We protect airfields and outdoor events against intruding drones. We need an electric unmanned multirotor aircraft that catches such a drone in a net in mid-air and carries it away; two-person crews will work it from a van.

1. We will take 40 aircraft a year.
2. It must find and follow an intruder by itself, by day and by night.
3. It must carry a catch of 25 kg hanging below it, and let go on command with the weight still on.
4. It should stay up for 40 minutes without a catch.
5. If any one rotor stops, it must still hold its height with the full 25 kg.
6. If flight control fails, a separate radio link must be able to stop the rotors and slow the fall.
7. Ready to fly, without a catch, it may weigh 22 kg at most, as two people lift it in and out.
8. With the rotors turning it may measure 2 m across in any direction, and 700 mm in height. Stowed in the van it must fit a bay 1.4 m by 1.4 m.
9. The crew must change the batteries without the aircraft's computers losing power, and swap a fired net for a fresh one. Both are done in the field, by hand and without tools.
10. It lands on rough grass, so nothing but what it stands on may come within 50 mm of the ground.
11. It works outdoors from -5 to 35 °C, and in light rain.
12. The maker is a light-metal and plastics workshop. It can't laminate composites, and its printed parts can't be longer than 400 mm.

**Design reasoning**

**What has to be lifted**

I take 20 kg for the aircraft. With 25 kg below it, it weighs 45 × 9.81 = 441 N. The rotor count follows from need 5. Four rotors can't stay level with one stopped. With six, the opposite rotor has to stop too, and four of six remain. With eight, the other seven can be trimmed against each other and give about 5.6 rotors' worth. I choose motors that give 79 N each, 632 N in all. Spread over six rotors, the same thrust would leave 421 N with one out, which is too little. Eight leave an estimated 445 N with the load under the centre, so eight it is.

The propellers are 468 mm across. The motors stand at (±597, ±250) and (±250, ±597) mm, which leaves about 22 mm between the closest tips. Across the furthest pair of discs that makes 2 × (647 + 234) = 1,762 mm. Filling the whole 2 m would allow discs of about 550 mm with their tips touching. That would save some 15 % of hover power, but the arms would grow heavier and the stowing bay would have almost no room left. The blades fold by 92° either way, so the stowed aircraft is as wide as its motors, 1,250 mm.

**Four arms that branch**

Eight separate spokes would mean eight root joints and eight openings in the hull. I use four stems on the diagonals, and each forks into two branches. The legs screw in under the forks, 500 mm apart, and leave the middle free for the net.

When one motor of a pair stops, the other twists the stem: 79 N × 347 mm × sin 45° = 19 N m. The stem therefore has a 4 mm wall and the branches 2 mm. Both are 6061 hexagon extrusion, 28 mm across flats, so the frame plates and the screws find flat faces. Windows in the slanted faces save weight. I estimate 180 MPa in the webs between the stem's windows, to be tested. The fork is welded to the stem, and the heat softens the last windows, so the pair is heat-treated to T6 as one piece afterwards. The branches are bonded onto spigots and locked with M3 screws, which keeps heat away from their thin walls.

The stems' inner ends lie between two 7075 plates, 4 mm below and 3 mm above. A solid block inside each stem takes the M5 screws, so tightening them can't crush the tube.

**Energy, and a target I miss**

Changing batteries under power calls for at least two packs. I use two of 620 Wh, side by side in sleeves that open to the tail. Each meets a socket with floating contacts and feeds the bus through its own 300 A switch. Eight motors at 36 A draw 288 A at peak. Either pack can give that alone, at 22 × 14 = 308 A, but its 16 mm² leads then carry 288 / 16 = 18 A/mm²; how long they bear it has to be worked out.

A hover takes about 2,600 W, so 1,240 Wh lasts 1,240 / 2,600 h = 29 minutes. Forty minutes needs at least 490 Wh more. At 210 Wh/kg that is 2.3 kg before the extra weight costs any power, and it breaks the 22 kg limit. I keep the weight and give up the time. At the full 22 kg, 29 × (20 / 22)^1.5 leaves 25 minutes. Will the buyer take that, or allow more weight?

In flight the switches conduct both ways, so that the packs can take the rotors' braking current. Left at that, a sound pack would go on charging a faulty one, and a fuse for 288 A won't stop that one from burning. So a switch locks itself as a diode once more than 10 A of charging current lasts for a second; its pack can still give current, but takes none. Braking is over sooner: a rotor of some 0.0007 kg m² stops from 7,500 rpm, or 785 rad/s, in 0.0007 × 785 / 1.3 = 0.4 s. Up to 10 A, or 10 × 50.4 = 504 W from a full pack, can still flow into a faulty pack; whether its protection board stops that has to be tested.

**Holding a catch and letting it go**

The launcher, net, tether and release sit in one module under the hull. Its 7075 plate slides backwards into two grooved rails, and a spring plunger locks it on each side. A launcher bolted to the frame would be lighter, but a fresh net would then need tools.

The tether's steel eye hangs on a 5.95 mm pin between two cheeks. A tear webbing in the tether limits a snatch to 600 N. With 16 mm between the bushes' middles, the pin sees 600 × 16 / 4 = 2,400 N mm, or 116 MPa. A hook would have to open against the load; a pin drawn sideways meets only friction. As it draws, only the near cheek holds it. With 245 N at the far side of the gap, the bending rises to 245 × 11.5 = 2,800 N mm, or 136 MPa, and I reckon 72 N of friction in the PTFE bushes and 74 N at the eye. The servo gives 200 N.

A slanting tether pulls on the housing's keel, so the keel is 10 mm thick round the fairlead. I estimate 38 MPa there, against a strength of 42 to 48 for the printed nylon. That is thin, and has to be tested. An aluminium bracket from the module plate must take this pull off the nylon; its section has to be worked out.

**Seeing, and falling slowly**

A lidar needs no daylight, so it leads the search, and two cameras help by day. It stands on the nose, tilted 14° forward. Four rubber mounts keep its modes at an estimated 18 to 54 Hz, below the rotors' 4,100 / 60 = 68 Hz. The two antenna masts at the tail stand in its view to the rear. They lift the compass away from the power leads, but whether turning the aircraft uncovers what they hide is still to be tested.

A parachute of 6 m² sits behind the centre, under a lid held by magnets. Its four lines run from the stems' root blocks through two fairleads above the centre of mass, so the aircraft hangs level and the canister's screws don't bear the opening shock. A receiver with its own cell opens the loop that enables both battery switches, and then fires the canister. With a drag coefficient of 1.3 the aircraft comes down at about 6.4 m/s empty, and near 10 m/s with a full load. To keep to 6.4 m/s with the load and an aircraft of the full 22 kg, the canopy must grow to 6 × 47 / 20 = 14.1 m², with lines to suit. Trays and electronics hem the canister in, so it must rise from 86 to about 86 × 14.1 / 6 = 200 mm and lift the roof, which hides more of the lidar's view to the rear. Its opening shock, its lines and the taller lid's hold against the wind have to be worked out.

**Making forty a year**

Moulds make no sense at this volume. Hull, trays, caps and module housing are sintered PA12, mostly 2 to 2.4 mm thick. The hull is 437 mm long, so nose and chin are separate pieces, bonded on, mostly along creases, with a 7 mm lap. The largest piece is then 338 mm. The plates are laser-cut and tapped. Forks, motor seats and rails are milled, and sockets and pins are turned. Legs and masts are bought carbon tube, cut to length. Motors, controllers, packs, lidar, launcher and parachute are bought too.

**Leads, air and order of work**

The phase leads run inside stem, fork and branch, in braided sleeves that keep them off the windows' edges. The motor controllers lie on the lower plate, which cools them. A fan at the tail draws 13 l/s in through about 4,100 mm² of floor slots. For some 200 W of heat that means 200 / (0.013 × 1.2 × 1,005) = 13 K of rise.

The lower plate is fitted out first. The finished arms are set down on it and the upper plate closes them in. Avionics, parachute and trays follow, then shell, belly and lid, and the propellers last. The module and its two plungers have to come off before the belly can. A controller then slides out between the plates, though for the front pair the camera's bracket has to go first.

**Check against the brief**

- Volume: met; nothing needs a mould.
- Finding and following: to be tested by day. By night it isn't met: the net fires straight down, where the hull blocks the lidar and only a colour camera looks. A thermal camera or a lamp must be added there.
- 25 kg: missed at the full 22 kg. The thrust is there, 632 N against 441 N, and at 20 kg a loaded hover takes an estimated 1.26 N m a motor, against a rated 1.3, so long carries are to be tested for heat. The pin stands under the centre, and the launcher 64 mm ahead of it. With the pin 28 mm further back, the housing could be shorter, but the two rearmost motors would need about 1.31, just over their rating. At the full 22 kg even a centred catch takes 1.26 × 47 / 45 = 1.32 N m, so the new motors need a higher rating. The keel also needs its bracket. Release under load is met by calculation, 146 N against the servo's 200 N.
- 40 minutes: missed. It hovers for 29, or 23 with a fifth in reserve; at the full 22 kg for 25, or 20.
- One rotor out: missed at 25 kg. 445 N against 441 N leaves nothing for steering. With a 10 kg catch, 294 N, there is ample margin, still to be tested. At the 22 kg allowed, each motor must give 47 × 9.81 / 5.6 = 82 N plus a steering reserve to be worked out, which costs weight and current. Eight such motors draw at least 288 × (82 / 79)^1.5 = 305 A, so the flight controller must be set to cap their sum at 295 A. With 5 A for the electronics, that makes the 300 A that one pack's switch can bear.
- Separate stop: met, by a receiver with its own radio link and cell. Slow fall: missed with a full catch, which comes down at near 10 m/s until the canopy is larger; empty, to be tested.
- Weight: 19.8 kg without cables, which leaves 2.2 kg. The larger canopy takes about 0.9 × 8.1 / 6 = 1.2 kg of that, and cables, bracket, stronger motors, night sight, motor cut-off and the taller roof have to share the rest; to be weighed.
- Size: met, at 1,762 mm across, 608 mm high and 1,250 mm square when stowed.
- Changes by hand: met. Two thumb screws free the door to the packs, and two plungers free the module. The pack that stays in carries the computers' 5 A, but only while the arming switch is closed, which leaves the motors live beside the crew. They need a cut-off of their own.
- Ground clearance: met, with 58 mm under the tether where it leaves the keel.
- Weather: to be tested. The lidar's well drains, but the motors and the floor slots are open to spray. On a 35 °C day the air inside reaches 35 + 13 = 48 °C; the electronics must be tried at that, and the packs at -5 °C.
- Workshop: met; no laminating, and no printed piece over 338 mm.

**Not fit to fly over a crowd yet**

The model that follows still lacks the new motors, bracket, canopy, night sight and motor cut-off. All five hold up its release.

design.py (build123d, millimetres) builds the pieces and their assembly, and ends with product, the parts list, where each made piece names the folder of its shop programs. Its other words: bodies: what moves as one, the first standing still; joins: how the copies of a body hold; joints: a tree, each at 0 in the pose drawn; after: joints that move first; holds_by: the pair that keeps a setting, or hand, or load; loose: taken away before the rest moves; lifted: off the floor for this move; stops: copies that meet at the end of a range; cables: drawn only; order: each copy with the way it comes from, and how far; show: about six seconds of the product at work; comes_out: pulls right out; yearly: how many are made in a year; spec: the ratings, loads, sizes and flows of such a product; drives: what moves each axis; tools: tool points with their payload; balances: it walks, flies, swims or balances. Part 1 of 4:

FILE: design.py
"""Drone interceptor: an octocopter on four Y arms, with lidar, parachute and net launcher. The nose points to +x."""
import math
from functools import cache

from build123d import *


# ---- Y arms
ARM_Z = 223                                   # middle plane of the arms
FORK_XY, MOTOR_REACH = 250, 347               # fork centre on the diagonal; from there to the motor's axis
STEM_ANGLES = (45, 135, 225, 315)
HEX_AF, HEX_EDGE_R, HEX_BLEND = 28, 1.5, 4    # hexagon extrusion, flats up and down; radius of its two ridges, and of the flats' edges
BRANCH_WALL, STEM_WALL, HEX_BORE_R = 2, 4, 0.5      # a stem is twisted by 19 N m when one of its motors stops
HEX_LEAN = 30                                 # of the four windowed faces, from upright
HEX_HALF = HEX_AF / 2 / math.cos(math.radians(HEX_LEAN))
BOND_LINE, SPIGOT_L, SPIGOT_R, LEAD_IN = 0.15, 13, 1, 0.5
SPIGOT_AF, PILOT_AF = [HEX_AF - 2 * (wall + BOND_LINE) for wall in (BRANCH_WALL, STEM_WALL)]
JOINT_SCREW = 7                               # from a branch's end to its locking screw
STEM_L, STEM_SEAM, STEM_PILOT = 260, 9, 3     # seam from the fork centre
BRANCH_SEAM, SEAT_SEAM = 19, 31
BRANCH_L = MOTOR_REACH - BRANCH_SEAM - SEAT_SEAM
FORK_R = FORK_XY * math.sqrt(2)
STEM_START = FORK_R - STEM_SEAM - STEM_L
STEM_WINDOW = dict(count=6, pitch=26.5, first=111, long=28.5, short=12, high=10.5, r=3, shift=1.25, alternate=True)
BRANCH_WINDOW = dict(count=13, pitch=21, first=22.5, long=19.5, short=14, high=10, r=2.5, shift=1.5, alternate=False)
WINDOW_BREAK = 0.3                            # the windows' rims are chamfered by so much; they are drawn square
ROOT_SCREWS = (15, 69)                        # from the stem's inner end
ROOT_L, ROOT_W, ROOT_H, ROOT_OUT = 97, 10, PILOT_AF, 19      # root block, and how far it stands out of the stem
BRIDLE_HOLE, BRIDLE_X, BRIDLE_Z = 4, -13.5, 5
FORK_BLEND, FORK_BORE, FORK_BORE_Z = 2, 14, 1.5
DRILL_POINT = 140

# ---- legs
LEG_D, LEG_BORE, FOOT_D, FOOT_SOCKET_Z = 18, 16, 26, 10
LEG_THREAD, STUD_L, STUD_IN_FORK = 8, 20, 8
LEG_COLLAR, PLUG_D, PLUG_L, PLUG_BORE, PLUG_BORE_L = 4, 15.8, 30, 11, 18
LEG_L = ARM_Z - HEX_AF / 2 - LEG_COLLAR - FOOT_SOCKET_Z

# ---- motor seats and caps, z from the arms' middle plane
SEAT_R, SEAT_TOP, SEAT_BOTTOM, SEAT_BLEND, SEAT_NECK = 26, 5, -8, 3.5, 29
SEAT_DECK, SEAT_ROOM_R, SEAT_LOBE_R, SEAT_ROOM_BLEND, SEAT_BORE, SEAT_BORE_Z = 4, 19, 4.5, 3.5, 8, -1.5
LEAD_SLOT_W, LEAD_SLOT_L = 10, 12
CAP_TOP_R, CAP_LOW_R, CAP_H, CAP_EDGE, CAP_BAND, CAP_STEP = 21.3, 20.3, 13, 1.5, 8, 0.6
CAP_WALL, CAP_SCREW_Y, CAP_GRIP, CAP_LIP = 1.6, 15, 3, 2

# ---- motors and propellers, z from the seat
MOTOR_D, MOTOR_BASE_D, MOTOR_BASE_H, BELL_RIM_D, BELL_RIM, BELL_CROWN, MOTOR_H = 55.6, 52, 2, 51, 27.5, 34, 37
MOTOR_PCD, HUB_PCD, SHAFT_D, HUB_PILOT = 25, 12, 6, 4         # T-Motor 50-series faces
STATOR_D, STATOR_Z, STATOR_H, SLOTS, POLES, MAGNET_RING = 50, 3, 15, 24, 28, 1.2
HUB_L, HUB_W, HUB_PLATE, HUB_OPENING, PIVOT_X, PIVOT_D = 56, 22, 3, 15, 19.5, 6
CLAMP_RIM, CLAMP_STEP, CLAMP_SLOT, CLAMP_BAR = 2, 0.7, (27, 5.5), 1.8      # the top plate's stepped rim, and its two slots
EYE_R, EYE_H, NECK_L, WASHER_H, CLAMP_H, BLOCK_HALF, FOLD_GAP = 8, 5, 10, 0.5, 2, 9, 0.3
# Blade sections from the pivot: x, leading edge, trailing edge, thickness, pitch angle, drop of the leading edge
BLADE = [(7, 7.6, -7.6, 4.6, 0, 0), (14, 7.7, -8.5, 4.6, 0, 0), (26, 8, -17, 4.6, 13, -0.8), (43, 8.5, -27, 4.4, 17, -1.6), (62, 9, -31, 4.2, 17, -2), (82, 9, -28.5, 3.8, 14, -2),
         (102, 9, -23.5, 3.4, 11.5, -2), (122, 9, -19, 3, 10, -2), (143, 9, -16, 2.7, 8.5, -2), (164, 8.5, -13.5, 2.4, 7.5, -2), (182, 8.5, -11.5, 2.1, 7, -2), (194, 8.3, -10, 2, 6.5, -2),
         (201, 8, -9.3, 1.9, 6, -2), (205, 7.8, -9, 1.9, 6, -1.8), (208, 6.3, -9.2, 2.2, 6, 0), (211, 2, -10, 2.8, 6, 4), (214.5, -6, -12, 2, 6, 10.5)]      # the last three are the down-turned tip
PROP_ANGLES = (66, 18, 140, 46, 54, 163, 17, 84)
FOLD = math.degrees(math.atan2(EYE_R + FOLD_GAP, BLOCK_HALF) + math.acos(EYE_R / math.hypot(EYE_R + FOLD_GAP, BLOCK_HALF)))

SKIN = 2.4
NOSE_SLOPE = 14
HULL_MID, HULL_HALF = (0, 0, 275), (205, 160, 75)
BELLY_Z, CHINE_Z, SHOULDER_Z, TAIL_X = 192, 256, 329, -200
CREST = (34, 20, 357)
HULL = dict(
    crest=CREST, lid_side=(-36, 67, 347), lid_rear=(-137, 63, 333), tail_side=(-178, 66, 331), tail=(TAIL_X, 25, 330),
    nose=(211, 30, CREST[2] - (211 - CREST[0]) * math.tan(math.radians(NOSE_SLOPE))),
    shoulder=(108, 155, SHOULDER_Z), haunch=(-108, 155, SHOULDER_Z), corner=(-179, 135, 314), stern=(TAIL_X, 70, 317), notch=(-143, 75, 324),
    beak=(237, 46, 237), cheek=(172, 103, 244), chine_front=(114, 169, CHINE_Z), chine_rear=(-114, 169, CHINE_Z),
    chin=(211, 28, BELLY_Z), belly_front=(100, 140, BELLY_Z), belly_rear=(-100, 140, BELLY_Z),
    quarter=(-176, 120, CHINE_Z), transom=(TAIL_X, 70, CHINE_Z), keel_rear=(-170, 55, BELLY_Z))
HULL_SPINE = ["crest", "lid_side", "lid_rear", "tail_side", "tail", "stern", "transom", "keel_rear", "belly_rear", "belly_front", "chin", "beak", "nose"]
HULL_FACETS = ["crest shoulder nose", "crest lid_side shoulder", "lid_side haunch shoulder", "lid_side notch haunch", "lid_side lid_rear notch", "notch corner haunch",
               "notch stern corner", "lid_rear tail_side notch", "tail_side stern notch", "tail_side tail stern", "shoulder haunch chine_rear chine_front",
               "nose shoulder chine_front", "nose chine_front cheek", "nose cheek beak", "haunch corner chine_rear", "corner quarter chine_rear", "corner stern quarter",
               "stern transom quarter", "chine_front chine_rear belly_rear belly_front", "chine_front belly_front cheek", "cheek belly_front chin", "cheek chin beak",
               "chine_rear quarter belly_rear", "quarter keel_rear belly_rear", "quarter transom keel_rear"]
# The hull is longer than the printer: nose and chin are bonded on along creases
NOSE_SEAM, CHIN_SEAM, LAP, LAP_CLEAR = ("chine_front", "shoulder", "crest"), ("chine_front", "belly_front"), 7, 38
SEAM_DROP, SEAM_GAP, STEM_GAP = 1, 0.3, 0.8   # shell to belly, just under the chine
DOOR_Y, DOOR_Z, DOOR_R, DOOR_FRONT, DOOR_GAP = 144, (242.5, 307.5), 11, -130, 0.4      # the way that the packs take, and the door's seam
JAMB_X, JAMB_Z, JAMB_TURN, JAMB_LEAN = -144, 270, 40, 12      # the door's side edges stand square to the slanted skin
LID_T, HATCH, HATCH_R = 2, (120, 96), 32
TONGUE, TONGUE_R, LID_RIM = (7, 54), 8, 12    # the hatch runs on to this x, so wide, between the bridle's fairleads; the rim that stiffens the lid
GASKET_LAND, GASKET_W, GASKET_T, GASKET_GROOVE, COAMING = 2, 3.5, 3, 2.1, (8, 4.5)      # foam round the hatch, squeezed by 30 %
LID_MAGNETS, MAGNET_D, MAGNET_H, MAGNET_BOSS, MAGNET_DROP = (21, -147), 12, 3, 15, 5
NOSE_POST = (178, 72)
SHELL_POSTS = [(x, s * y) for x, y in ((55, 152), (-55, 152), NOSE_POST) for s in (1, -1)]
BELLY_POSTS = [(x, s * y) for x, y in ((152, 22), (-148, 18), (55, 104), (-55, 104)) for s in (1, -1)]
POST_D, POST_GRIP, POST_HOLE = 10, 5, 3.6
INLET_W, INLET_PITCH = 4, 8
INLETS = [(114, 0, 11, 24), (114, 46, 8, 30), (114, 82, 4, 30), (-140, 0, 3, 24)]      # first x, y, count, length

# ---- lidar and its heat sink, in the plane of the fins' tops
LIDAR_X, LIDAR_SUNK, LIDAR_H = 140, 12, 74
LIDAR_BASE_D, LIDAR_BASE_H, LIDAR_WINDOW_D, LIDAR_WINDOW_H, LIDAR_CAP_D, LIDAR_BAND_H, LIDAR_FINS = 85, 21, 76, 30, 78, 10, 24
LIDAR_SCREW, LIDAR_DOWEL, DOWEL_D, DOWEL_HOLE = 24, 30, 3, 2.98      # Ouster OS1 foot
SINK_OUTLINE = [(70, 29), (14, 46), (-16, 45), (-107, 19)]
SINK_T, SINK_SEAT_D, FIN_PITCH, FIN_GAP, SINK_LAND, FIN_TRIM_D = 15, 86, 6, 4.2, 14, 8
SINK_TUNNEL = (-80, -36, 22, 13.5)            # from x, to x, width, depth: room under the land for the lidar's flat plug
SINK_MOUNT = (36, 30)                         # four rubber mounts keep the lidar's modes under 55 Hz, the rotors turn at 68 to 125
WELL_GAP, WELL_FLOOR = 1.5, 3                 # the sink floats in a closed well of the nose
WELL_LEAD_X, WELL_HOLE = -62, 20
DRAIN_X, DRAIN_Y, DRAIN_BORE, DRAIN_D = 69, 22, 5, 8.2      # two pipes lead the well's rain out through the chin
BULKHEAD = (3, 50, 250, 284)                  # carries the well to the nose posts: thickness, half of its arch, z of foot and arch

# ---- masts
MAST_X, MAST_Y, MAST_Z, MAST_D, MAST_BORE, MAST_L = -164, 92, 317, 14, 12, 209
SOCKET_H, SOCKET_FOOT_D, SOCKET_D, SOCKET_RIM, SOCKET_FLARE, FLUTE_D, SOCKET_PCD = 29, 30, 21, 3, 15, 5, 23
SOCKET_BORE, SOCKET_FLOOR, SOCKET_WAY, SOCKET_GRIP = 14.2, 7, 10, 4
MAST_PAD, LEAD_GROOVE = (56, 90), (6, 3)      # the shell is solid under each mast; the lead's groove, and the roof over it
COLLAR = [(10.5, 0), (10.5, 12), (13, 26), (21, 35), (21, 36)]           # radius, height of the puck's collar
COLLAR_BORE_L = 19
HELIX_D, HELIX_TOP_D, HELIX_H, PUCK_D, PUCK_H, PUCK_POINTER = 33, 28, 68, 51, 13, 2.5
MAST_TOP = MAST_Z + SOCKET_FLOOR + MAST_L

# ---- capture module: corners of its left half
MODULE_TOP, MODULE_CHINE, KEEL_Z = 180, 142, 68
MODULE_MID, MODULE_HALF = (19, 0, 135), (129, 120, 55)
MODULE = dict(top_front=(131, 138, MODULE_TOP), top_rear=(-103, 138, MODULE_TOP), jaw=(151, 146, MODULE_CHINE), knee=(11, 146, MODULE_CHINE), heel=(-106, 142, 161),
              brow=(150, 85, MODULE_TOP), lip=(168, 85, MODULE_CHINE),
              nape=(-122, 85, MODULE_TOP), rump=(-126, 85, 158), keel_front=(108, 60, KEEL_Z), keel_rear=(-48, 60, KEEL_Z))
MODULE_SPINE = ["brow", "top_front", "top_rear", "nape", "rump", "keel_rear", "keel_front", "lip"]
MODULE_FACETS = ["top_front top_rear heel knee jaw", "top_front jaw lip", "top_front lip brow", "top_rear nape rump", "top_rear rump heel", "jaw knee keel_front",
                 "knee keel_rear keel_front", "knee heel keel_rear", "heel rump keel_rear", "jaw keel_front lip"]

# ---- centre frame
LOWER_T, UPPER_T = 4, 3
LOWER_TOP, UPPER_LOW = ARM_Z - HEX_AF / 2, ARM_Z + HEX_AF / 2
LOWER_LOW, UPPER_TOP = LOWER_TOP - LOWER_T, UPPER_LOW + UPPER_T
LOWER_OUTLINE = [(200, 40), (168, 72), (116, 124), (98, 139), (-98, 139), (-116, 124), (-168, 56)]
UPPER_OUTLINE = [(187, 78), (160, 92), (118, 124), (95, 137), (68, 156.5), (42, 156.5), (28, 137), (-28, 137), (-42, 156.5), (-68, 156.5), (-95, 137), (-118, 124), (-145, 100), (-184, 52)]
PLATE_CORNER, WINDOW_R = 5, 4
# Windows in the left half: x0, x1, y0, y1; y0 = None runs across the middle
LOWER_WINDOWS = [(-30, 30, None, 30), (-30, 30, 46, 78), (46, 78, None, 30), (-78, -46, None, 30), (88, 116, 44, 57), (-140, -88, 44, 57), (44, 57, 82, 96), (-57, -44, 82, 96), (160, 176, None, 12)]
UPPER_WINDOWS = [(-10, 35, None, 35), (-38, -20, None, 10), (-122, -100, None, 28), (72, 156, None, 34), (-44, 44, 72, 122), (130, 156, 50, 86), (-144, -122, 54, 78), (92, 120, 44, 56), (-108, -82, 44, 56),
                 (38, 58, 42, 57), (-58, -38, 42, 57)]      # the last two are for the bridle
TRAY_SCREWS = [(sx * x, y) for x, y in ((75, 112), (110, 76)) for sx in (1, -1)]
TAIL_SCREWS = [(-153, s * 43) for s in (1, -1)]      # no spacer stands behind a controller: with the belly off, each slides out between the plates
NOSE_SCREWS = [(174, s * 56) for s in (1, -1)]
FAIRLEAD_X, FAIRLEAD_Y = 2, 52                # the bridle leaves the deck above the centre of mass, so the aircraft hangs level
FAIRLEAD_HOLE, FAIRLEAD_D, FAIRLEAD_FLANGE, FAIRLEAD_TOP, FAIRLEAD_BORE, FAIRLEAD_R = 25, 29, 4, 4, 16, 3
SPACER_D, SPACER_H = 8, HEX_AF
ESC, ESC_R, ESC_SIDE, ESC_SCREWS = (55, 30, 14), 110, 22, (-20, 2)
PDB_W, PDB_CORNER, PDB_SCREW, PDB_T, STANDOFF_H, STANDOFF_STUD = 100, 24, 37, 3, 6, 6
PDB_TERMINALS, TERMINAL_W, TERMINAL_H = ((24, 25), (24, 0), (24, -25)), 16, 11      # press-fit M8 blocks for 350 A: plus from the left pack, minus from both, plus from the right
TERMINAL_ROWS, TERMINAL_PITCH, TERMINAL_HOLE = 6, 2.54, 1.5
PDB_OUTLET, XT60_NOSE, PDB_FEED, PDB_SENSE_X = (41.5, 11.5), 57, (-31, 6), 9      # XT60 sockets: out and sideways; wires to the converters; plug to the flight controller
DIODE, DIODE_X, DIODE_Y, DIODE_SCREW = (44, 34, 20), 144, 56, 14      # each bears the whole current alone
CAMERA_TILT, CAMERA_AT, CAMERA_W, CAMERA_L, LENS_D, LENS_L, CAMERA_SCREW = 30, (193.5, 0, 232), 25, 20, 16, 12, 7
CAMERA_FOOT_X, CAMERA_FOOT_Y, CAMERA_WALL, CAMERA_BOSS = 187, 20, 3, 6.5

# ---- batteries
PACK, PACK_Y, PACK_FRONT, PACK_PLAY = (258, 88, 63), 99, 119, 0.5
PACK_R, PACK_CORNER = 10, 10                  # its long edges; its cut corners, of which the front ones seat in the tray
HANDLE, HANDLE_BAR, HANDLE_HALF = (30, 16), 8, (33, 23)      # out and high; the bar; half its width at the pack and at the bar
TRAY_REAR, TRAY_WALL, TRAY_FLOOR, TRAY_END, TRAY_CORNER, TRAY_LOW_R, SOCKET_PAD, TRAY_SUNK = -124, 2, 3.5, 5, 13, 6, 3, 0.5
PACK_Z = UPPER_TOP + TRAY_FLOOR
TRAY_H = TRAY_FLOOR + PACK[2] + PACK_PLAY + TRAY_WALL
PLUG, PLUG_EAR, PLUG_KEY, PLUG_BACK, PLUG_PLAY = (8, 40, 18), 16, 5, 15, 0.8      # blind-mate power connector; two cut corners key it; the pack meets its tray first
PAD, PAD_SQUEEZE = (5, 44, 16), 1.4           # foam pad between the door and a pack's handle
THUMB_Y, THUMB_Z, DOOR_BAR, DOOR_WEB = 42, 270, (263, 280), 5
SWITCH_Y, SWITCH_Z, SWITCH_D, SWITCH_L, SWITCH_WAY = -40, 293, 12, 20, 20
POST_X, POST_W, POST_FOOT, POST_H, SHEET_T, BEND_R = -188, 104, 54, 70, 3, 3
FAN_W, FAN_L, FAN_BORE, FAN_SCREW, FAN_Z, DUCT_WALL, GRILLE = 50, 28, 46.5, 20, 281, 1.8, (4, 5.6)      # draws 13 l/s through the hull; the grille's slots and pitch

# ---- avionics
CHUTE_X, CHUTE_H, CHUTE_SCREW = -70, 86, (54, 42)
FC, FC_X, FC_SCREW, DAMPER_H = (45, 95, 32), 14, (18, 43), 8
PC_W, PC_X, PC_SCREW = 102, 131, (47.5, 45)   # NUC board, with 40 free for plugs at both ends
CONVERTER, CONVERTER_X, CONVERTER_SCREW, CONVERTER_T = (46, 100), -158, (19, 43), 1.6
CONVERTER_ROWS, CONVERTER_PLUG, CONVERTER_INLET = (30, 15, 0, -15, -30), (15, -3.6), (-9, -43.5)      # 19, 5, 12, 24 and 5 V; the plug in its row
WIRE_PITCH, WIRE_HOLE = 4.8, 1.6              # both inlets and the 12 V lead are soldered in from below
FEED_X, FEED_D, GROMMET_D, GROMMET_BORE, GROMMET_LIP, GROMMET_BARB = -150, 20, 24, 15, 1.5, 0.7      # cable way under the converter board
DECK_BOSS, DECK_SCREW, DECK_WING, DECK_WAIST, DECK_NECK = 4, (52, 28), (58, 64, 134), (-7, 22, 22), (-24, 30)
DECK_Z = UPPER_TOP + TRAY_H + DECK_BOSS
BOX, BOX_X, BOX_EAR = (44, 46, 13), 27, 28    # modem, radio and the two receivers

# ---- module's rails and insides
RAIL_Y, RAIL_W, RAIL_L, RAIL_LOW, RAIL_SCREWS, RAIL_SCREW_Y = 118, 14, 180, 181, (-60, 0, 60), 126
GROOVE_DEPTH, GROOVE_PLAY, GROOVE_FLARE = 5.2, 0.15, (12, 2)      # the mouth flares over this length, so much up and down
RAIL_WINDOW = (30, 46, 10, 197)               # centre x, length, height, centre z
CARRIER_T, CARRIER_LOW, CARRIER_REAR, CARRIER_FRONT, CARRIER_Y, CARRIER_EAR = 4, 184, -100, 100, 123, 130
CARRIER_WINDOWS = [(-84, -48, 26, 96), (16, 34, 64, 108), (46, 84, 48, 96), (-74, -48, None, 16)]
LOCK_X, LOCK_D, LOCK_THREAD, LOCK_STROKE, LOCK_PLAY = 26, 4, 6, 5, 0.4
LOCK_BODY, LOCK_HANDLE = (8, 11), (20, 4.5, 5)      # hexagon across flats, and long enough for the handle to turn outside hull and housing
LOCK_Z = CARRIER_LOW + CARRIER_T / 2
HOUSING_SCREWS = [(x, s * 111) for x in (-80, 80) for s in (1, -1)]
HOUSING_MOUTH, HOUSING_MOUTH_X, MUZZLE = (208, 210), 9, 94
KEEL_PAD, POST_PAD = (100, 160, 10), (80, 80, 6)      # a slanting tether pulls on the housing: it is thicker round the fairlead and round each post
HAND_HOLE, GRIP_SLOT = (104, 84, 20), (80, 24)      # behind, to reach clevis, cartridge and safety pin; in front, to draw the module by its middle
SIGHT_Y, SIGHT_Z = 78, 109                    # the back of the camera that looks along the line of fire
GUN_X, GUN_D, GUN_H, GUN_SCREW, BARREL_D, BARREL_BORE, BARREL_R, BARREL_L, BARREL_SPLAY = 64, 76, 18, 22, 13, 10, 30, 88, 14
CUP_TOP_R, CUP_MOUTH_R, CUP_H, CUP_WALL, CUP_SCREW, COVER_T, COVER_SQUEEZE = 21, 42, 90, 2, 10, 8, 3
CLEVIS_X, CLEVIS_W, CLEVIS_H, CLEVIS_GAP, CLEVIS_CHEEKS, CLEVIS_FOOT = 0, 20, 27, 10, (6, 18), 6      # the long cheek holds the pin alone as it draws
CLEVIS_ENDS, CLEVIS_SCREWS = (-24, 98), (-17, 30)      # the foot runs on under the plate and carries the servo, in line however the plate sags
PIN_D, PIN_BORE, PIN_DROP, PIN_TIP, PIN_L, PIN_STROKE, PIN_THREAD_L, BUSH_SEAT, BUSH_L = 5.95, 6, 19, -12, 35, 18, 6, 8, 6
SERVO, SERVO_Y, SERVO_SCREW = (36, 60, 22), 42, 20
LINK_W, LINK_L, LINK_SCREW, LINK_GRIP = 20, 16, 14.5, 4.5      # the module's plug and socket

CLEAR = {2.5: 2.9, 3: 3.4, 4: 4.5, 5: 5.5}    # clearance holes
UP, DOWN = (Align.CENTER, Align.CENTER, Align.MIN), (Align.CENTER, Align.CENTER, Align.MAX)
FLIP = Rot(180, 0, 0)
SIDES = (1, -1)
LIDAR_Z = CREST[2] - (LIDAR_X - CREST[0]) * math.tan(math.radians(NOSE_SLOPE))
SINK_PLACE = Pos(LIDAR_X, 0, LIDAR_Z) * Rot(0, NOSE_SLOPE, 0)
CAMERA_PLACE = Pos(*CAMERA_AT) * Rot(0, 90 + CAMERA_TILT, 0)
ROOT_POINTS = [((STEM_START + x) * math.cos(math.radians(a)), (STEM_START + x) * math.sin(math.radians(a))) for a in STEM_ANGLES for x in ROOT_SCREWS]
SPACER_POINTS = [(x, s * y) for s in SIDES for x, y in TRAY_SCREWS] + TAIL_SCREWS + NOSE_SCREWS
ESC_PLACES = [Rot(0, 0, a + 45 * s) * Pos(ESC_R, -s * ESC_SIDE, LOWER_TOP) for a in STEM_ANGLES for s in (-1, 1)]


def corners(x, y, cx=0, cy=0):
    return [(cx + sx * x, cy + sy * y) for sx in SIDES for sy in SIDES]


def both_halves(half):
    return half + [(x, -y) for x, y in reversed(half)]


def window_boxes(windows):
    """Centre and size of each window, on both sides."""
    return [((x0 + x1) / 2, cy, x1 - x0, h) for x0, x1, y0, y1 in windows
            for cy, h in ([(0, 2 * y1)] if y0 is None else [(s * (y0 + y1) / 2, y1 - y0) for s in SIDES])]


def point(place, x=0, y=0, z=0):
    return tuple((place * Pos(x, y, z)).position)


def way(place, x=0, y=0, z=0):
    return tuple((place * Pos(x, y, z)).position - place.position)


# ================================================================ arms
def hexagon(across_flats, radius):
    with BuildSketch() as sketch:
        RegularPolygon(across_flats / 2, 6, major_radius=False)
        fillet(sketch.vertices(), radius)
    return sketch.sketch


def arm_section():
    with BuildSketch() as section:
        RegularPolygon(HEX_AF / 2, 6, major_radius=False)
        fillet(section.vertices().filter_by(lambda v: abs(v.Y) > 1), HEX_BLEND)
        fillet(section.vertices().filter_by(lambda v: abs(v.Y) < 1), HEX_EDGE_R)
    return section.sketch


def window_corners(window, k):
    """A trapezoid on a slanted face: x along the tube, y toward the nearer flat."""
    outer, inner = (window["short"], window["long"]) if window["alternate"] and k % 2 else (window["long"], window["short"])
    x, y, h = window["first"] + k * window["pitch"], window["shift"], window["high"] / 2
    return [(x - inner / 2, y - h), (x + inner / 2, y - h), (x + outer / 2, y + h), (x - outer / 2, y + h)]


WINDOW_FACES = ((60, 1), (-60, -1), (120, -1), (-120, 1))      # turn from the top face; the side on which the nearer flat lies


def windowed_tube(length, wall, window):
    with BuildPart() as arm:
        with BuildSketch(Plane.YZ):
            add(arm_section())
            add(hexagon(HEX_AF - 2 * wall, HEX_BORE_R), mode=Mode.SUBTRACT)
        extrude(amount=length)
        for turn, side in WINDOW_FACES:
            with BuildSketch(Plane(Rot(turn, 0, 0)).offset(HEX_AF / 2)) as windows:
                for k in range(window["count"]):
                    Polygon(*[(x, side * y) for x, y in window_corners(window, k)][::side], align=None)
                fillet(windows.vertices(), window["r"])
            extrude(amount=-wall - 0.3, mode=Mode.SUBTRACT)
    return arm.part


def make_stem():
    with BuildPart() as stem:
        add(windowed_tube(STEM_L, STEM_WALL, STEM_WINDOW))
        with Locations(*[(x, 0, 0) for x in ROOT_SCREWS]):
            Cylinder(CLEAR[5] / 2, HEX_AF, mode=Mode.SUBTRACT)
    return stem.part


def make_branch():
    with BuildPart() as branch:
        add(windowed_tube(BRANCH_L, BRANCH_WALL, BRANCH_WINDOW))
        with Locations((JOINT_SCREW, 0, 0), (BRANCH_L - JOINT_SCREW, 0, 0)):
            Cylinder(CLEAR[3] / 2, HEX_AF, align=DOWN, mode=Mode.SUBTRACT)
    return branch.part


def make_root_block():
    """Stands between the stem's flats and takes the plates' screws and a leg of the parachute's bridle; the motor leads pass on either side."""
    with BuildPart() as block:
        with Locations((ROOT_L / 2 - ROOT_OUT, 0, 0)):
            Box(ROOT_L, ROOT_W, ROOT_H)
        chamfer(block.edges().filter_by(Axis.Y).group_by(Axis.X)[-1], 1)
        with Locations(*[(x, 0, 0) for x in ROOT_SCREWS]):
            Cylinder(5 / 2, ROOT_H, mode=Mode.SUBTRACT)
        with Locations((BRIDLE_X, 0, BRIDLE_Z)):
            Cylinder(BRIDLE_HOLE / 2, ROOT_W, rotation=(90, 0, 0), mode=Mode.SUBTRACT)
        chamfer(block.edges().filter_by(GeomType.CIRCLE).filter_by(lambda edge: edge.radius == BRIDLE_HOLE / 2), LEAD_IN)
    return block.part


def drilled(diameter, depth, angle=DRILL_POINT):
    """A drilled hole from z = 0 down, with the drill's point."""
    with BuildPart() as hole:
        with BuildSketch(Plane.XZ):
            Polygon((0, 0), (0, -depth - diameter / 2 / math.tan(math.radians(angle / 2))), (diameter / 2, -depth), (diameter / 2, 0), align=None)
        revolve(axis=Axis.Z)
    return hole.part


def spigot(across_flats, length):
    """The hexagon that goes into an extrusion, along z from its shoulder."""
    with BuildPart() as part:
        with BuildSketch():
            add(hexagon(across_flats, SPIGOT_R))
        extrude(amount=length)
        chamfer(part.edges().group_by(Axis.Z)[-1], LEAD_IN)
    return part.part


def end_plane(angle, distance):
    """Square to an arm that leaves at this angle, with local y up."""
    turn = Rot(0, 0, angle)
    return Plane(point(turn, distance), way(turn, y=1), way(turn, x=1))


FORK_ENDS = ((0, BRANCH_SEAM, SPIGOT_L, SPIGOT_AF), (90, BRANCH_SEAM, SPIGOT_L, SPIGOT_AF), (225, STEM_SEAM, STEM_PILOT, PILOT_AF))      # angle, seam, the spigot's length and size


def fork_plan(inset=0, reach=60):
    """The Y at a height where its sides have leant in by inset."""
    half = HEX_HALF - inset
    side = half * math.tan(math.radians(22.5))
    foot = [point(Rot(0, 0, 225), reach, s * half)[:2] for s in (-1, 1)]
    with BuildSketch() as plan:
        Polygon((reach, -half), (reach, half), (half, half), (half, reach), (-half, reach), (-half, side), *foot, (side, -half), align=None)
        fillet([v for v in plan.vertices() if math.hypot(v.X, v.Y) < reach], FORK_BLEND + inset)
    return plan.sketch


def make_fork():
    inset = HEX_AF / 2 * math.tan(math.radians(HEX_LEAN))
    with BuildPart() as fork:
        loft([Pos(0, 0, z) * fork_plan(i) for z, i in ((-HEX_AF / 2, inset), (0, 0), (HEX_AF / 2, inset))], ruled=True)
        fillet([edge for flat in fork.faces().filter_by(Plane.XY) for edge in flat.edges() if math.hypot(edge.center().X, edge.center().Y) < 50], HEX_BLEND)
        for angle, seam, length, size in FORK_ENDS:
            split(bisect_by=end_plane(angle, seam), keep=Keep.BOTTOM)
        for angle, seam, length, size in FORK_ENDS:
            with Locations(end_plane(angle, seam)):
                add(spigot(size, length))
        for angle, seam, length, size in FORK_ENDS:      # cable ways
            with Locations(end_plane(angle, seam + length) * Pos(0, FORK_BORE_Z)):
                add(drilled(FORK_BORE, seam + length + 1), mode=Mode.SUBTRACT)
        Cylinder(LEG_THREAD / 2, HEX_AF / 2, align=DOWN, mode=Mode.SUBTRACT)
        with Locations((BRANCH_SEAM + JOINT_SCREW, 0), (0, BRANCH_SEAM + JOINT_SCREW)):
            Cylinder(3 / 2, HEX_AF / 2, align=DOWN, mode=Mode.SUBTRACT)
    return fork.part


def seat_plan(inset=0, reach=SEAT_SEAM):
    with BuildSketch() as plan:
        Circle(SEAT_R - inset)
        Rectangle(reach, 2 * (HEX_HALF - inset), align=(Align.MAX, Align.CENTER))
        fillet([v for v in plan.vertices() if -reach + 1 < v.X < 0], SEAT_BLEND + inset)
    return plan.sketch


def seat_room():
    with BuildSketch() as room:
        Circle(SEAT_ROOM_R)
        with Locations(*CAP_SCREWS):
            Circle(SEAT_LOBE_R, mode=Mode.SUBTRACT)
        fillet([v for v in room.vertices() if abs(v.Y) > CAP_SCREW_Y + 1], SEAT_ROOM_BLEND)
    return room.sketch


MOTOR_SCREWS = [point(Rot(0, 0, a), MOTOR_PCD / 2)[:2] for a in STEM_ANGLES]
HUB_SCREWS = [point(Rot(0, 0, a), HUB_PCD / 2)[:2] for a in STEM_ANGLES]
CAP_SCREWS = [(0, s * CAP_SCREW_Y) for s in SIDES]


def make_motor_seat():
    """The bowl under a motor; its neck and spigot point to -x."""
    inset = -SEAT_BOTTOM * math.tan(math.radians(HEX_LEAN))
    with BuildPart() as seat:
        loft([Pos(0, 0, SEAT_BOTTOM) * seat_plan(inset), seat_plan()], ruled=True)
        extrude(seat_plan(), SEAT_TOP)
        split(bisect_by=end_plane(180, SEAT_NECK), keep=Keep.BOTTOM)
        with BuildSketch(end_plane(180, SEAT_NECK)):
            add(arm_section())
        extrude(amount=SEAT_SEAM - SEAT_NECK)
        with Locations(end_plane(180, SEAT_SEAM)):
            add(spigot(SPIGOT_AF, SPIGOT_L))
        extrude(Pos(0, 0, SEAT_BOTTOM) * seat_room(), SEAT_TOP - SEAT_DECK - SEAT_BOTTOM, mode=Mode.SUBTRACT)
        with BuildSketch():
            with Locations((-LEAD_SLOT_L / 2, 0)):
                SlotCenterToCenter(LEAD_SLOT_L, LEAD_SLOT_W)
            with Locations(*MOTOR_SCREWS):
                Circle(CLEAR[3] / 2)
        extrude(amount=SEAT_TOP, mode=Mode.SUBTRACT)
        with BuildSketch(end_plane(180, SEAT_ROOM_R - 3)):
            with Locations((0, SEAT_BORE_Z)):
                Circle(SEAT_BORE / 2)
        extrude(amount=SEAT_SEAM + SPIGOT_L, mode=Mode.SUBTRACT)
        with Locations(*[Pos(x, y, SEAT_BOTTOM) * FLIP for x, y in CAP_SCREWS]):
            add(drilled(3, 9), mode=Mode.SUBTRACT)
        with Locations((-SEAT_SEAM - JOINT_SCREW, 0)):
            Cylinder(3 / 2, HEX_AF / 2, align=DOWN, mode=Mode.SUBTRACT)
    return seat.part


def make_cap():
    with BuildPart() as cap:
        add(turned([(0, 0), (0, -CAP_H), (CAP_LOW_R, -CAP_H), (CAP_TOP_R - CAP_STEP, -CAP_BAND - CAP_STEP), (CAP_TOP_R, -CAP_BAND), (CAP_TOP_R, 0)]))
        fillet(cap.edges().sort_by(Axis.Z)[0], CAP_EDGE)
        Cone(CAP_LOW_R - CAP_WALL - 0.5, SEAT_ROOM_R - 0.3 - CAP_WALL, CAP_H - CAP_WALL, align=DOWN, mode=Mode.SUBTRACT)
        with Locations(*CAP_SCREWS):
            Cylinder(SEAT_LOBE_R, CAP_H - 1, align=DOWN)
        with BuildSketch():      # two lips centre it in the seat
            Circle(SEAT_ROOM_R - 0.3)
            Circle(SEAT_ROOM_R - 0.3 - CAP_WALL, mode=Mode.SUBTRACT)
            Rectangle(2 * SEAT_ROOM_R, CAP_SCREW_Y, mode=Mode.INTERSECT)
        extrude(amount=CAP_LIP)
        with Locations(*[Pos(x, y, -CAP_H) * FLIP for x, y in CAP_SCREWS]):
            CounterBoreHole(CLEAR[3] / 2, 3.1, CAP_H - CAP_GRIP, CAP_H)
        Cylinder(1.5, CAP_H, align=DOWN, mode=Mode.SUBTRACT)      # drain
    return cap.part


def turned(profile):
    """A round piece from its half section, as (radius, z)."""
    with BuildPart() as part:
        with BuildSketch(Plane.XZ):
            Polygon(*profile, align=None)
        revolve(axis=Axis.Z)
    return part.part


def make_leg_plug():
    r, low = LEG_THREAD / 2, -LEG_COLLAR - PLUG_L
    with BuildPart() as plug:
        add(turned([(0, low), (PLUG_D / 2 - LEAD_IN, low), (PLUG_D / 2, low + LEAD_IN), (PLUG_D / 2, -LEG_COLLAR), (LEG_D / 2, -LEG_COLLAR), (LEG_D / 2, 0), (0, 0)]))
        Cylinder(r, -low, align=DOWN, mode=Mode.SUBTRACT)
        with Locations(Pos(0, 0, low) * FLIP):
            add(drilled(PLUG_BORE, PLUG_BORE_L), mode=Mode.SUBTRACT)
    return plug.part


def tube(outside, bore, length):
    with BuildPart() as part:
        Cylinder(outside / 2, length, align=UP)
        Cylinder(bore / 2, length, align=UP, mode=Mode.SUBTRACT)
    return part.part


def make_leg():
    return tube(LEG_D, LEG_BORE, LEG_L)


def make_foot():
    with BuildPart() as foot:
        with Locations((0, 0, FOOT_D / 2 - 0.3)):
            Sphere(FOOT_D / 2)
        split(bisect_by=Plane.XY)
        with Locations((0, 0, FOOT_SOCKET_Z)):
            Cylinder(LEG_D / 2, FOOT_D, align=UP, mode=Mode.SUBTRACT)
    return foot.part


# ================================================================ motors and propellers
def make_motor_stator():
    """Base, bearing boss and wound teeth."""
    with BuildPart() as stator:
        Cylinder(MOTOR_BASE_D / 2, MOTOR_BASE_H, align=UP)
        Cylinder(8, BELL_RIM - 1, align=UP)
        Cylinder(16, STATOR_Z + STATOR_H, align=UP)
        with BuildSketch(Plane.XY.offset(STATOR_Z)):
            with PolarLocations(STATOR_D / 2 - 5, SLOTS):
                Rectangle(9.8, 3.6)
        extrude(amount=STATOR_H)
        Cylinder(SHAFT_D / 2 + 0.03, BELL_RIM, align=UP, mode=Mode.SUBTRACT)
        with Locations(*MOTOR_SCREWS):
            Cylinder(3 / 2, 6, align=UP, mode=Mode.SUBTRACT)
    return stator.part


def make_motor_bell():
    """Magnet ring, vented conical top and shaft."""
    r, rim, low, waist = MOTOR_D / 2, BELL_RIM_D / 2, MOTOR_BASE_H + 0.5, STATOR_Z + STATOR_H
    with BuildPart() as bell:
        add(turned([(0, 1), (SHAFT_D / 2, 1), (SHAFT_D / 2, BELL_RIM - 0.95), (9, BELL_RIM - 0.95), (9, BELL_RIM + 2), (rim - 1.2, BELL_RIM - 1.2), (r - 2, waist + 1), (r - MAGNET_RING, waist),
                    (r - MAGNET_RING, low), (r - 0.5, low), (r, low + 2), (r, waist), (rim, BELL_RIM), (13, BELL_CROWN), (12, BELL_CROWN), (12, BELL_CROWN + 1), (9, BELL_CROWN + 1), (9, MOTOR_H),
                    (HUB_PILOT / 2, MOTOR_H), (HUB_PILOT / 2, MOTOR_H + 3), (0, MOTOR_H + 3)]))
        with BuildSketch(Plane.XY.offset(STATOR_Z)):
            with PolarLocations(STATOR_D / 2 + 1, POLES):
                Rectangle(1.4, 4.4)
        extrude(amount=STATOR_H)
        for k in range(6):
            with BuildSketch(end_plane(60 * k + 30, r - 7)):
                with Locations((0, waist + 4.5)):
                    RectangleRounded(20, 6.5, 1.5)
            extrude(amount=8, mode=Mode.SUBTRACT)
        with Locations(*[(x, y, MOTOR_H) for x, y in HUB_SCREWS]):
            Cylinder(3 / 2, 7, align=DOWN, mode=Mode.SUBTRACT)
    return bell.part


def hub_oval(inset=0):
    x, y = HUB_L / 2 - 5.5, 7.3 - inset
    with BuildSketch() as oval:
        with BuildLine():
            for s in SIDES:
                ThreePointArc((s * x, s * y), (0, s * (HUB_W / 2 - inset)), (-s * x, s * y))
                ThreePointArc((s * x, -s * y), (s * (HUB_L / 2 - inset), 0), (s * x, s * y))
        make_face()
    return oval.sketch


HUB_H = HUB_PLATE + EYE_H + WASHER_H


def make_propeller_hub():
    with BuildPart() as hub:
        extrude(hub_oval(), HUB_PLATE)
        Box(2 * (PIVOT_X - EYE_R - FOLD_GAP), 2 * BLOCK_HALF, HUB_H, align=UP)
        with Locations((PIVOT_X, 0), (-PIVOT_X, 0)):
            Cylinder(PIVOT_D / 2, HUB_H, align=UP)
            Cylinder(3 / 2, HUB_H, align=UP, mode=Mode.SUBTRACT)
        with BuildSketch(Plane.XY.offset(HUB_PLATE)):
            Rectangle(HUB_OPENING, HUB_W)
        extrude(amount=HUB_H, mode=Mode.SUBTRACT)
        Cylinder(HUB_PILOT / 2 + 0.02, HUB_H, align=UP, mode=Mode.SUBTRACT)
        with Locations(*HUB_SCREWS):
            Cylinder(CLEAR[3] / 2, HUB_H, align=UP, mode=Mode.SUBTRACT)
    return hub.part


def make_hub_plate():
    with BuildPart() as plate:
        extrude(hub_oval(), CLAMP_H - CLAMP_STEP)
        extrude(hub_oval(CLAMP_RIM), CLAMP_H)
        with BuildSketch():
            with GridLocations(1, CLAMP_SLOT[1] + CLAMP_BAR, 1, 2):
                RectangleRounded(*CLAMP_SLOT, 2)
            with Locations((PIVOT_X, 0), (-PIVOT_X, 0)):
                Circle(CLEAR[3] / 2)
        extrude(amount=CLAMP_H, mode=Mode.SUBTRACT)
    return plate.part


def aerofoil(x, lead, trail, thick, pitch, drop):
    """A cambered section across the blade, with a blunt trailing edge; at the root, where it has no pitch, an oval."""
    chord, slope, points = lead - trail, math.tan(math.radians(pitch)), []
    for k in range(15):
        turn = math.pi * (0.1 + 1.8 * k / 14)
        along = (1 + math.cos(turn)) / 2
        half = thick / 2 * math.sin(turn) * (1.22 - 0.62 * along if pitch else 1)
        camber = 0.14 * chord * along * (1 - along) * bool(pitch)
        points.append(Vector(x, lead - chord * along, EYE_H / 2 - drop - chord * along * slope + camber + half))
    return Face(Wire([Edge.make_spline(points, parameters=list(range(15))), Edge.make_line(points[-1], points[0])]))


@cache
def make_blade_ccw():
    with BuildPart() as blade:
        loft([aerofoil(*row) for row in BLADE])
        with BuildSketch():
            Circle(EYE_R)
            Rectangle(NECK_L, 2 * EYE_R, align=(Align.MIN, Align.CENTER))
            Circle(PIVOT_D / 2 + 0.03, mode=Mode.SUBTRACT)
        extrude(amount=EYE_H)
    return blade.part


def make_blade_cw():
    with BuildPart() as blade:
        add(mirror(make_blade_ccw(), Plane.XZ, mode=Mode.PRIVATE))
    return blade.part


# ================================================================ hull
def faceted(points, spine, facets, middle, half, wall=0):
    """A symmetric body of flat facets; with a wall, the room inside it."""
    at = {name: Vector(*[m + (v - m) * (1 - wall / h) for v, m, h in zip(p, middle, half)]) for name, p in points.items()}
    other = lambda v: Vector(v.X, -v.Y, v.Z)
    loops = [[at[name] for name in facet.split()] for facet in facets]
    loops += [[other(v) for v in reversed(loop)] for loop in loops]
    loops += [[at[a], other(at[a]), other(at[b]), at[b]] for a, b in zip(spine, spine[1:] + spine[:1])]
    return Solid(Shell([Face(Wire.make_polygon(loop)) for loop in loops])).fix().clean()


@cache
def hull(wall=0):
    return faceted(HULL, HULL_SPINE, HULL_FACETS, HULL_MID, HULL_HALF, wall)


@cache
def hull_skin():
    with BuildPart() as skin:
        add(hull())
        add(hull(SKIN), mode=Mode.SUBTRACT)
    return skin.part


def above_seam(gap):
    """All that belongs to the shell: what lies above the chine, and a tongue above each stem."""
    line = [(x, z - SEAM_DROP - gap) for x, _, z in (HULL["chine_front"], HULL["cheek"], HULL["beak"])]
    with BuildPart() as room:
        with BuildSketch(Plane.XZ):
            Polygon((-250, line[0][1]), *line, (250, line[-1][1]), (250, 400), (-250, 400), align=None)
        extrude(amount=200, both=True)
        with Locations(*[Pos(0, 0, UPPER_LOW + STEM_GAP) * Rot(0, 0, a) for a in STEM_ANGLES[:2]]):
            Box(500, 2 * (HEX_HALF + STEM_GAP - SEAM_GAP + gap), 40, align=UP)
    return room.part


JAMBS = [Plane(Pos(JAMB_X, s * DOOR_Y, JAMB_Z) * Rot(0, 0, s * JAMB_TURN) * Rot(0, 90 - JAMB_LEAN, 0)) for s in SIDES]


def doorway(gap=0):
    """Between sill and lintel, and behind both jambs."""
    with BuildPart() as room:
        with Locations((DOOR_FRONT, 0, sum(DOOR_Z) / 2)):
            Box(100, 400, DOOR_Z[1] - DOOR_Z[0] - 2 * gap, align=(Align.MAX, Align.CENTER, Align.CENTER))
        for jamb in JAMBS:
            split(bisect_by=jamb.offset(-gap), keep=Keep.BOTTOM)
    return room.part


def pack_way():
    with BuildPart() as room:
        with BuildSketch(Plane.YZ.offset(DOOR_FRONT)):
            with Locations((0, sum(DOOR_Z) / 2)):
                RectangleRounded(2 * DOOR_Y, DOOR_Z[1] - DOOR_Z[0], DOOR_R)
        extrude(amount=-100)
    return room.part


ROOF = [HULL[name] for name in HULL_SPINE[:5]]


def roof_z(x):
    (x0, _, z0), (x1, _, z1) = next((a, b) for a, b in zip(ROOF, ROOF[1:]) if b[0] <= x <= a[0])
    return z0 + (z1 - z0) * (x - x0) / (x1 - x0)


def hatch_plan(grow=0):
    """From the canister's middle, and so much round it."""
    with BuildSketch() as plan:
        RectangleRounded(*HATCH, HATCH_R)
        RectangleRounded(TONGUE[0] - CHUTE_X, TONGUE[1], TONGUE_R, align=(Align.MIN, Align.CENTER))
        fillet([v for v in plan.vertices() if abs(abs(v.Y) - TONGUE[1] / 2) < 0.01 and TONGUE_R + 1 < v.X < HATCH[0] / 2], COAMING[0] + 1)
        if grow:
            offset(amount=grow)
    return plan.sketch


def hatch_ring(inner, outer):
    with BuildSketch() as ring:
        add(hatch_plan(outer))
        add(hatch_plan(inner), mode=Mode.SUBTRACT)
    return ring.sketch


def well(wall=0):
    """The room in which the heat sink stands; with a wall."""
    with BuildPart() as room:
        with BuildSketch(Plane(SINK_PLACE).offset(WELL_Z - WELL_FLOOR * bool(wall))):
            Polygon(*both_halves(SINK_OUTLINE), align=None)
            offset(amount=WELL_GAP + wall, kind=Kind.INTERSECTION)
        extrude(amount=2 * SINK_T)
    return room.part


MAGNET_SEATS = [(x, 0, round(roof_z(x)) - MAGNET_DROP) for x in LID_MAGNETS]
MAST_SCREWS = [point(Rot(0, 0, a), SOCKET_PCD / 2)[:2] for a in STEM_ANGLES]
MAST_BOSS_Z = DOOR_Z[1] + 1
HATCH_PLACE = Pos(CHUTE_X, 0, roof_z(CHUTE_X)) * Rot(0, -math.degrees(math.atan2(ROOF[0][2] - ROOF[2][2], ROOF[0][0] - ROOF[2][0])), 0)
WELL_Z = -SINK_T - DAMPER_H
LIDAR_POINTS, MOUNT_POINTS = corners(LIDAR_SCREW, LIDAR_SCREW), corners(*SINK_MOUNT)
DRAIN_WAY = Vector(HULL["beak"][0] - HULL["nose"][0], 0, HULL["beak"][2] - HULL["nose"][2])
DRAINS = [Plane(point(SINK_PLACE, DRAIN_X, s * DRAIN_Y, WELL_Z), (0, 1, 0), DRAIN_WAY) for s in SIDES]
DRAIN_L = 77                                  # from the well's floor to the middle of the spout


def ahead_of(seam, shift=0):
    line = [(HULL[name][0] + shift, HULL[name][1]) for name in seam]
    with BuildPart() as room:
        with BuildSketch():
            Polygon(*both_halves([(300, 200), (line[0][0], 200), *line]), align=None)
        extrude(amount=400)
    return room.part


def rear_section(whole, seam):
    with BuildPart() as section:
        add(whole)
        add(ahead_of(seam), mode=Mode.SUBTRACT)
    return section.part


def front_section(whole, seam, z, keep, clear=0):
    """With a lap that lies inside the rear section's skin, on one side of z."""
    with BuildPart() as lap:
        add(hull(SKIN))
        add(hull(2 * SKIN), mode=Mode.SUBTRACT)
        add(ahead_of(seam, -LAP), mode=Mode.INTERSECT)
        add(ahead_of(seam, LAP), mode=Mode.SUBTRACT)
        split(bisect_by=Plane.XY.offset(z), keep=keep)
        if clear:
            Box(400, 2 * clear, 400, align=UP, mode=Mode.SUBTRACT)
    with BuildPart() as section:
        add(whole)
        add(ahead_of(seam), mode=Mode.INTERSECT)
        add(lap.part)
    return section.part

@cache
def upper_hull():
    with BuildPart() as inner:      # posts, bosses and the hatch's coaming
        extrude(HATCH_PLACE * hatch_plan(COAMING[0]), -COAMING[1])
        for x, y in SHELL_POSTS:
            with Locations((x, y, UPPER_TOP)):
                Cylinder(POST_D / 2, SHOULDER_Z - UPPER_TOP + 5, align=UP)
            with Locations((x, y, CHINE_Z + 1)):
                Box(3, 30, 70, align=(Align.CENTER, Align.MIN if y > 0 else Align.MAX, Align.MIN))
        with Locations(*[(MAST_X, s * (MAST_Y + (MAST_PAD[1] - MAST_PAD[0]) / 2), MAST_BOSS_Z) for s in SIDES]):
            Box(*MAST_PAD, 30, align=UP)
        with Locations(*[(x, y, z - MAGNET_H - SKIN) for x, y, z in MAGNET_SEATS]):
            Cylinder(MAGNET_BOSS / 2 + SKIN, 20, align=UP)
        add(hull(SKIN / 2), mode=Mode.INTERSECT)
    with BuildPart() as shell:
        add(hull_skin())
        add(above_seam(0), mode=Mode.INTERSECT)
        add(doorway(), mode=Mode.SUBTRACT)
        add(pack_way(), mode=Mode.SUBTRACT)
        add(inner.part)
        add(well(), mode=Mode.SUBTRACT)
        extrude(Pos(CHUTE_X, 0, DOOR_Z[1]) * hatch_plan(), 60, mode=Mode.SUBTRACT)
        extrude(HATCH_PLACE * Pos(0, 0, -GASKET_GROOVE) * hatch_ring(GASKET_LAND - 0.2, GASKET_LAND + GASKET_W + 0.2), GASKET_T, mode=Mode.SUBTRACT)
        with Locations(*MAGNET_SEATS):
            Cylinder(MAGNET_BOSS / 2 + 0.3, 20, align=UP, mode=Mode.SUBTRACT)
            Cylinder(MAGNET_D / 2 + 0.1, MAGNET_H, align=DOWN, mode=Mode.SUBTRACT)
        for s in SIDES:
            with Locations((MAST_X, s * MAST_Y, MAST_Z)):
                Cylinder(SOCKET_FOOT_D / 2 + 0.3, 20, align=UP, mode=Mode.SUBTRACT)
                Cylinder(SOCKET_WAY / 2, 20, align=DOWN, mode=Mode.SUBTRACT)
                with Locations(*MAST_SCREWS):
                    Cylinder(3.5 / 2, 20, align=DOWN, mode=Mode.SUBTRACT)
                with Locations((0, 0, -LEAD_GROOVE[1])):
                    Box(MAST_PAD[0] / 2 + 1, LEAD_GROOVE[0], 10, align=(Align.MIN, Align.CENTER, Align.MAX), mode=Mode.SUBTRACT)
        with Locations(*[(x, y, UPPER_TOP) for x, y in SHELL_POSTS]):
            Cylinder(4 / 2, 8, align=UP, mode=Mode.SUBTRACT)
    return shell.part


@cache
def make_shell():
    """Under the lid it stops short of the crest, so the lidar's well keeps its whole wall."""
    with BuildPart() as shell:
        add(rear_section(upper_hull(), NOSE_SEAM))
        add(well(SKIN), mode=Mode.SUBTRACT)
    return shell.part


def make_nose_cowl():
    """Carries the lidar in a well that is closed to the inside."""
    thick, half, foot, arch = BULKHEAD
    with BuildPart() as inner:
        with BuildSketch(Plane.YZ.offset(NOSE_POST[0])):
            side = [(half, arch), (half + 6, foot), (NOSE_POST[1], foot), (NOSE_POST[1], CREST[2])]
            Polygon(*side, *[(-y, z) for y, z in reversed(side)], align=None)
        extrude(amount=thick / 2, both=True)
        with Locations(*DRAINS):      # a web ties each pipe to the nose
            Box(2, 15, DRAIN_L - 20, align=(Align.CENTER, Align.MIN, Align.MIN))
        add(hull(SKIN / 2), mode=Mode.INTERSECT)
    with BuildPart() as basin:      # the well and its drain pipes
        add(well(SKIN))
        with Locations(*DRAINS):
            Cylinder(DRAIN_D / 2, DRAIN_L + 10, align=UP)
        add(hull(), mode=Mode.INTERSECT)
    with BuildPart() as cowl:
        add(front_section(upper_hull(), NOSE_SEAM, CHINE_Z + LAP, Keep.TOP, LAP_CLEAR))
        add(inner.part)
        add(basin.part)
        add(well(), mode=Mode.SUBTRACT)
        with Locations(*[SINK_PLACE * Pos(x, y, WELL_Z) for x, y in MOUNT_POINTS]):      # the mounts are bedded in sealant
            Cylinder(CLEAR[3] / 2, WELL_FLOOR, align=DOWN, mode=Mode.SUBTRACT)
        with Locations(SINK_PLACE * Pos(WELL_LEAD_X, 0, WELL_Z)):
            Cylinder(WELL_HOLE / 2, WELL_FLOOR, align=DOWN, mode=Mode.SUBTRACT)
        with Locations(*[drain.offset(-3) for drain in DRAINS]):
            Cylinder(DRAIN_BORE / 2, DRAIN_L + 14, align=UP, mode=Mode.SUBTRACT)
    return cowl.part


@cache
def lower_hull():
    with BuildPart() as belly:
        add(hull_skin())
        add(above_seam(SEAM_GAP), mode=Mode.SUBTRACT)
        add(doorway(), mode=Mode.SUBTRACT)
        half, low = HEX_HALF + STEM_GAP, HEX_AF / 2 + STEM_GAP
        for angle in STEM_ANGLES:
            with BuildSketch(end_plane(angle, 150)):
                with Locations((0, ARM_Z)):
                    Polygon((-half / 2, -low), (half / 2, -low), (half, 0), (half, 20), (-half, 20), (-half, 0), align=None)
            extrude(amount=80, mode=Mode.SUBTRACT)
        with Locations(*[(x, y, BELLY_Z) for x, y in BELLY_POSTS]):
            Cylinder(POST_D / 2, LOWER_LOW - BELLY_Z, align=UP)
        with Locations(*[Pos(x, y, BELLY_Z) * FLIP for x, y in BELLY_POSTS]):
            CounterBoreHole(POST_HOLE / 2, 3.3, LOWER_LOW - BELLY_Z - POST_GRIP, LOWER_LOW - BELLY_Z)
        with BuildSketch(Plane.XY.offset(BELLY_Z)):      # ways for rails and module socket, and the air's inlets
            with Locations(*[(0, s * (RAIL_Y + RAIL_W / 2)) for s in SIDES]):
                Rectangle(RAIL_L + 1, RAIL_W + 1)
            with Locations((CARRIER_REAR - LINK_L / 2, 0)):
                Rectangle(LINK_L + 1, 2 * LINK_SCREW + 10)
            for x, y, count, length in INLETS:
                with Locations(*[(x + k * INLET_PITCH, side) for k in range(count) for side in {y, -y}]):
                    SlotOverall(length, INLET_W, rotation=90)
        extrude(amount=2 * SKIN, mode=Mode.SUBTRACT)
        with BuildSketch(Plane.XY.offset(BELLY_Z)):      # the drains' spouts
            with Locations(*[point(drain.location, z=DRAIN_L - 4)[:2] for drain in DRAINS]):
                RectangleRounded(DRAIN_D + 2, DRAIN_D + 1, 3.5)
        extrude(amount=CHINE_Z - BELLY_Z, mode=Mode.SUBTRACT)
        with Locations(CAMERA_PLACE):
            Cylinder(LENS_D / 2 + 1, 50, align=UP, mode=Mode.SUBTRACT)
    return belly.part


def make_belly():
    return rear_section(lower_hull(), CHIN_SEAM)


def make_chin_cowl():
    return front_section(lower_hull(), CHIN_SEAM, CHINE_Z - LAP, Keep.BOTTOM)


PAD_X = PACK_FRONT - PACK[0] - HANDLE[0] - PAD[0] + PAD_SQUEEZE
PACK_MID = PACK_Z + PACK[2] / 2
FAN_POINTS = corners(FAN_SCREW, FAN_SCREW, 0, FAN_Z)


def make_door():
    """Closes the tail, ducts the fan's air out and presses both packs home."""
    outer, beside_post = PACK_Y + PAD[1] / 2, POST_W / 2 + 1
    with BuildPart() as inner:
        with BuildSketch(Plane.YZ.offset(PAD_X)):
            with Locations(*[(s * PACK_Y, PACK_MID) for s in SIDES]):
                Rectangle(*PAD[1:])
        extrude(amount=-SKIN)
        with BuildSketch(Plane.YZ.offset(PAD_X)):      # web and bar take the packs' push to the thumb screws
            with Locations(*[(s * (outer + beside_post) / 2, PACK_MID) for s in SIDES]):
                Rectangle(outer - beside_post, DOOR_WEB)
        extrude(amount=-40)
        with BuildSketch(Plane.YZ.offset(POST_X)):
            with Locations((0, sum(DOOR_BAR) / 2)):
                Rectangle(2 * PACK_Y, DOOR_BAR[1] - DOOR_BAR[0])
            with Locations((0, FAN_Z)):
                Circle(FAN_BORE / 2 + DUCT_WALL)
                Circle(FAN_BORE / 2, mode=Mode.SUBTRACT)
            with Locations((SWITCH_Y, SWITCH_Z)):
                Circle(SWITCH_WAY / 2 + DUCT_WALL)
            with Locations(*FAN_POINTS):
                Circle(3.3, mode=Mode.SUBTRACT)
        extrude(amount=-20)
        add(hull(SKIN / 2), mode=Mode.INTERSECT)
    with BuildPart() as door:
        add(hull_skin())
        add(doorway(DOOR_GAP), mode=Mode.INTERSECT)
        add(inner.part)
        with BuildSketch(Plane.YZ.offset(POST_X)):
            with Locations((0, FAN_Z)):
                with GridLocations(1, GRILLE[1], 1, 8):
                    Rectangle(FAN_BORE, GRILLE[0])
                Circle(FAN_BORE / 2, mode=Mode.INTERSECT)
            with Locations(*[(s * THUMB_Y, THUMB_Z) for s in SIDES]):
                Circle(CLEAR[5] / 2)
            with Locations((SWITCH_Y, SWITCH_Z)):
                Circle(SWITCH_WAY / 2)
        extrude(amount=-20, mode=Mode.SUBTRACT)
    return door.part


def make_lid():
    line = [(x, z) for x, _, z in ROOF]
    with BuildPart() as rim:
        extrude(Pos(CHUTE_X, 0, UPPER_TOP + CHUTE_H + 1.5) * hatch_ring(-DOOR_GAP - LID_T, -DOOR_GAP), 40)
        split(bisect_by=Plane(HATCH_PLACE).offset(-LID_RIM))
    with BuildPart() as lid:
        with BuildSketch(Plane.XZ):
            Polygon(*[(x, z + LID_T) for x, z in line], *reversed(line), align=None)
        extrude(amount=80, both=True)
        with BuildSketch():
            Polygon(*both_halves([(x, y) for x, y, _ in ROOF]), align=None)
        extrude(amount=400, mode=Mode.INTERSECT)
        add(rim.part)
        with Locations(*MAGNET_SEATS):
            Cylinder(MAGNET_BOSS / 2, 20, align=UP)
            Cylinder(MAGNET_D / 2 + 0.1, MAGNET_H, align=UP, mode=Mode.SUBTRACT)
        with BuildSketch(Plane.XZ):
            Polygon(*[(x, z + LID_T) for x, z in reversed(line)], (line[0][0], 400), (line[-1][0], 400), align=None)
        extrude(amount=80, both=True, mode=Mode.SUBTRACT)
    return lid.part


def make_hatch_gasket():
    with BuildPart() as gasket:
        extrude(hatch_ring(GASKET_LAND, GASKET_LAND + GASKET_W), GASKET_T)
    return gasket.part


def module_body(wall=0):
    return faceted(MODULE, MODULE_SPINE, MODULE_FACETS, MODULE_MID, MODULE_HALF, wall)


def module_facet(upper, lower, along):
    """On a facet that runs across the middle, with local x across."""
    a, b = [Vector(MODULE[name][0], 0, MODULE[name][2]) for name in (upper, lower)]
    return Plane(a + (b - a) * along, (0, 1, 0), (b - a).cross(Vector(0, 1, 0)))


SIGHT = Pos(GUN_X, SIGHT_Y, SIGHT_Z) * FLIP
CAMERA_TAPS, CAMERA_LEAD = [(0, s * CAMERA_SCREW) for s in SIDES], (7, 0)
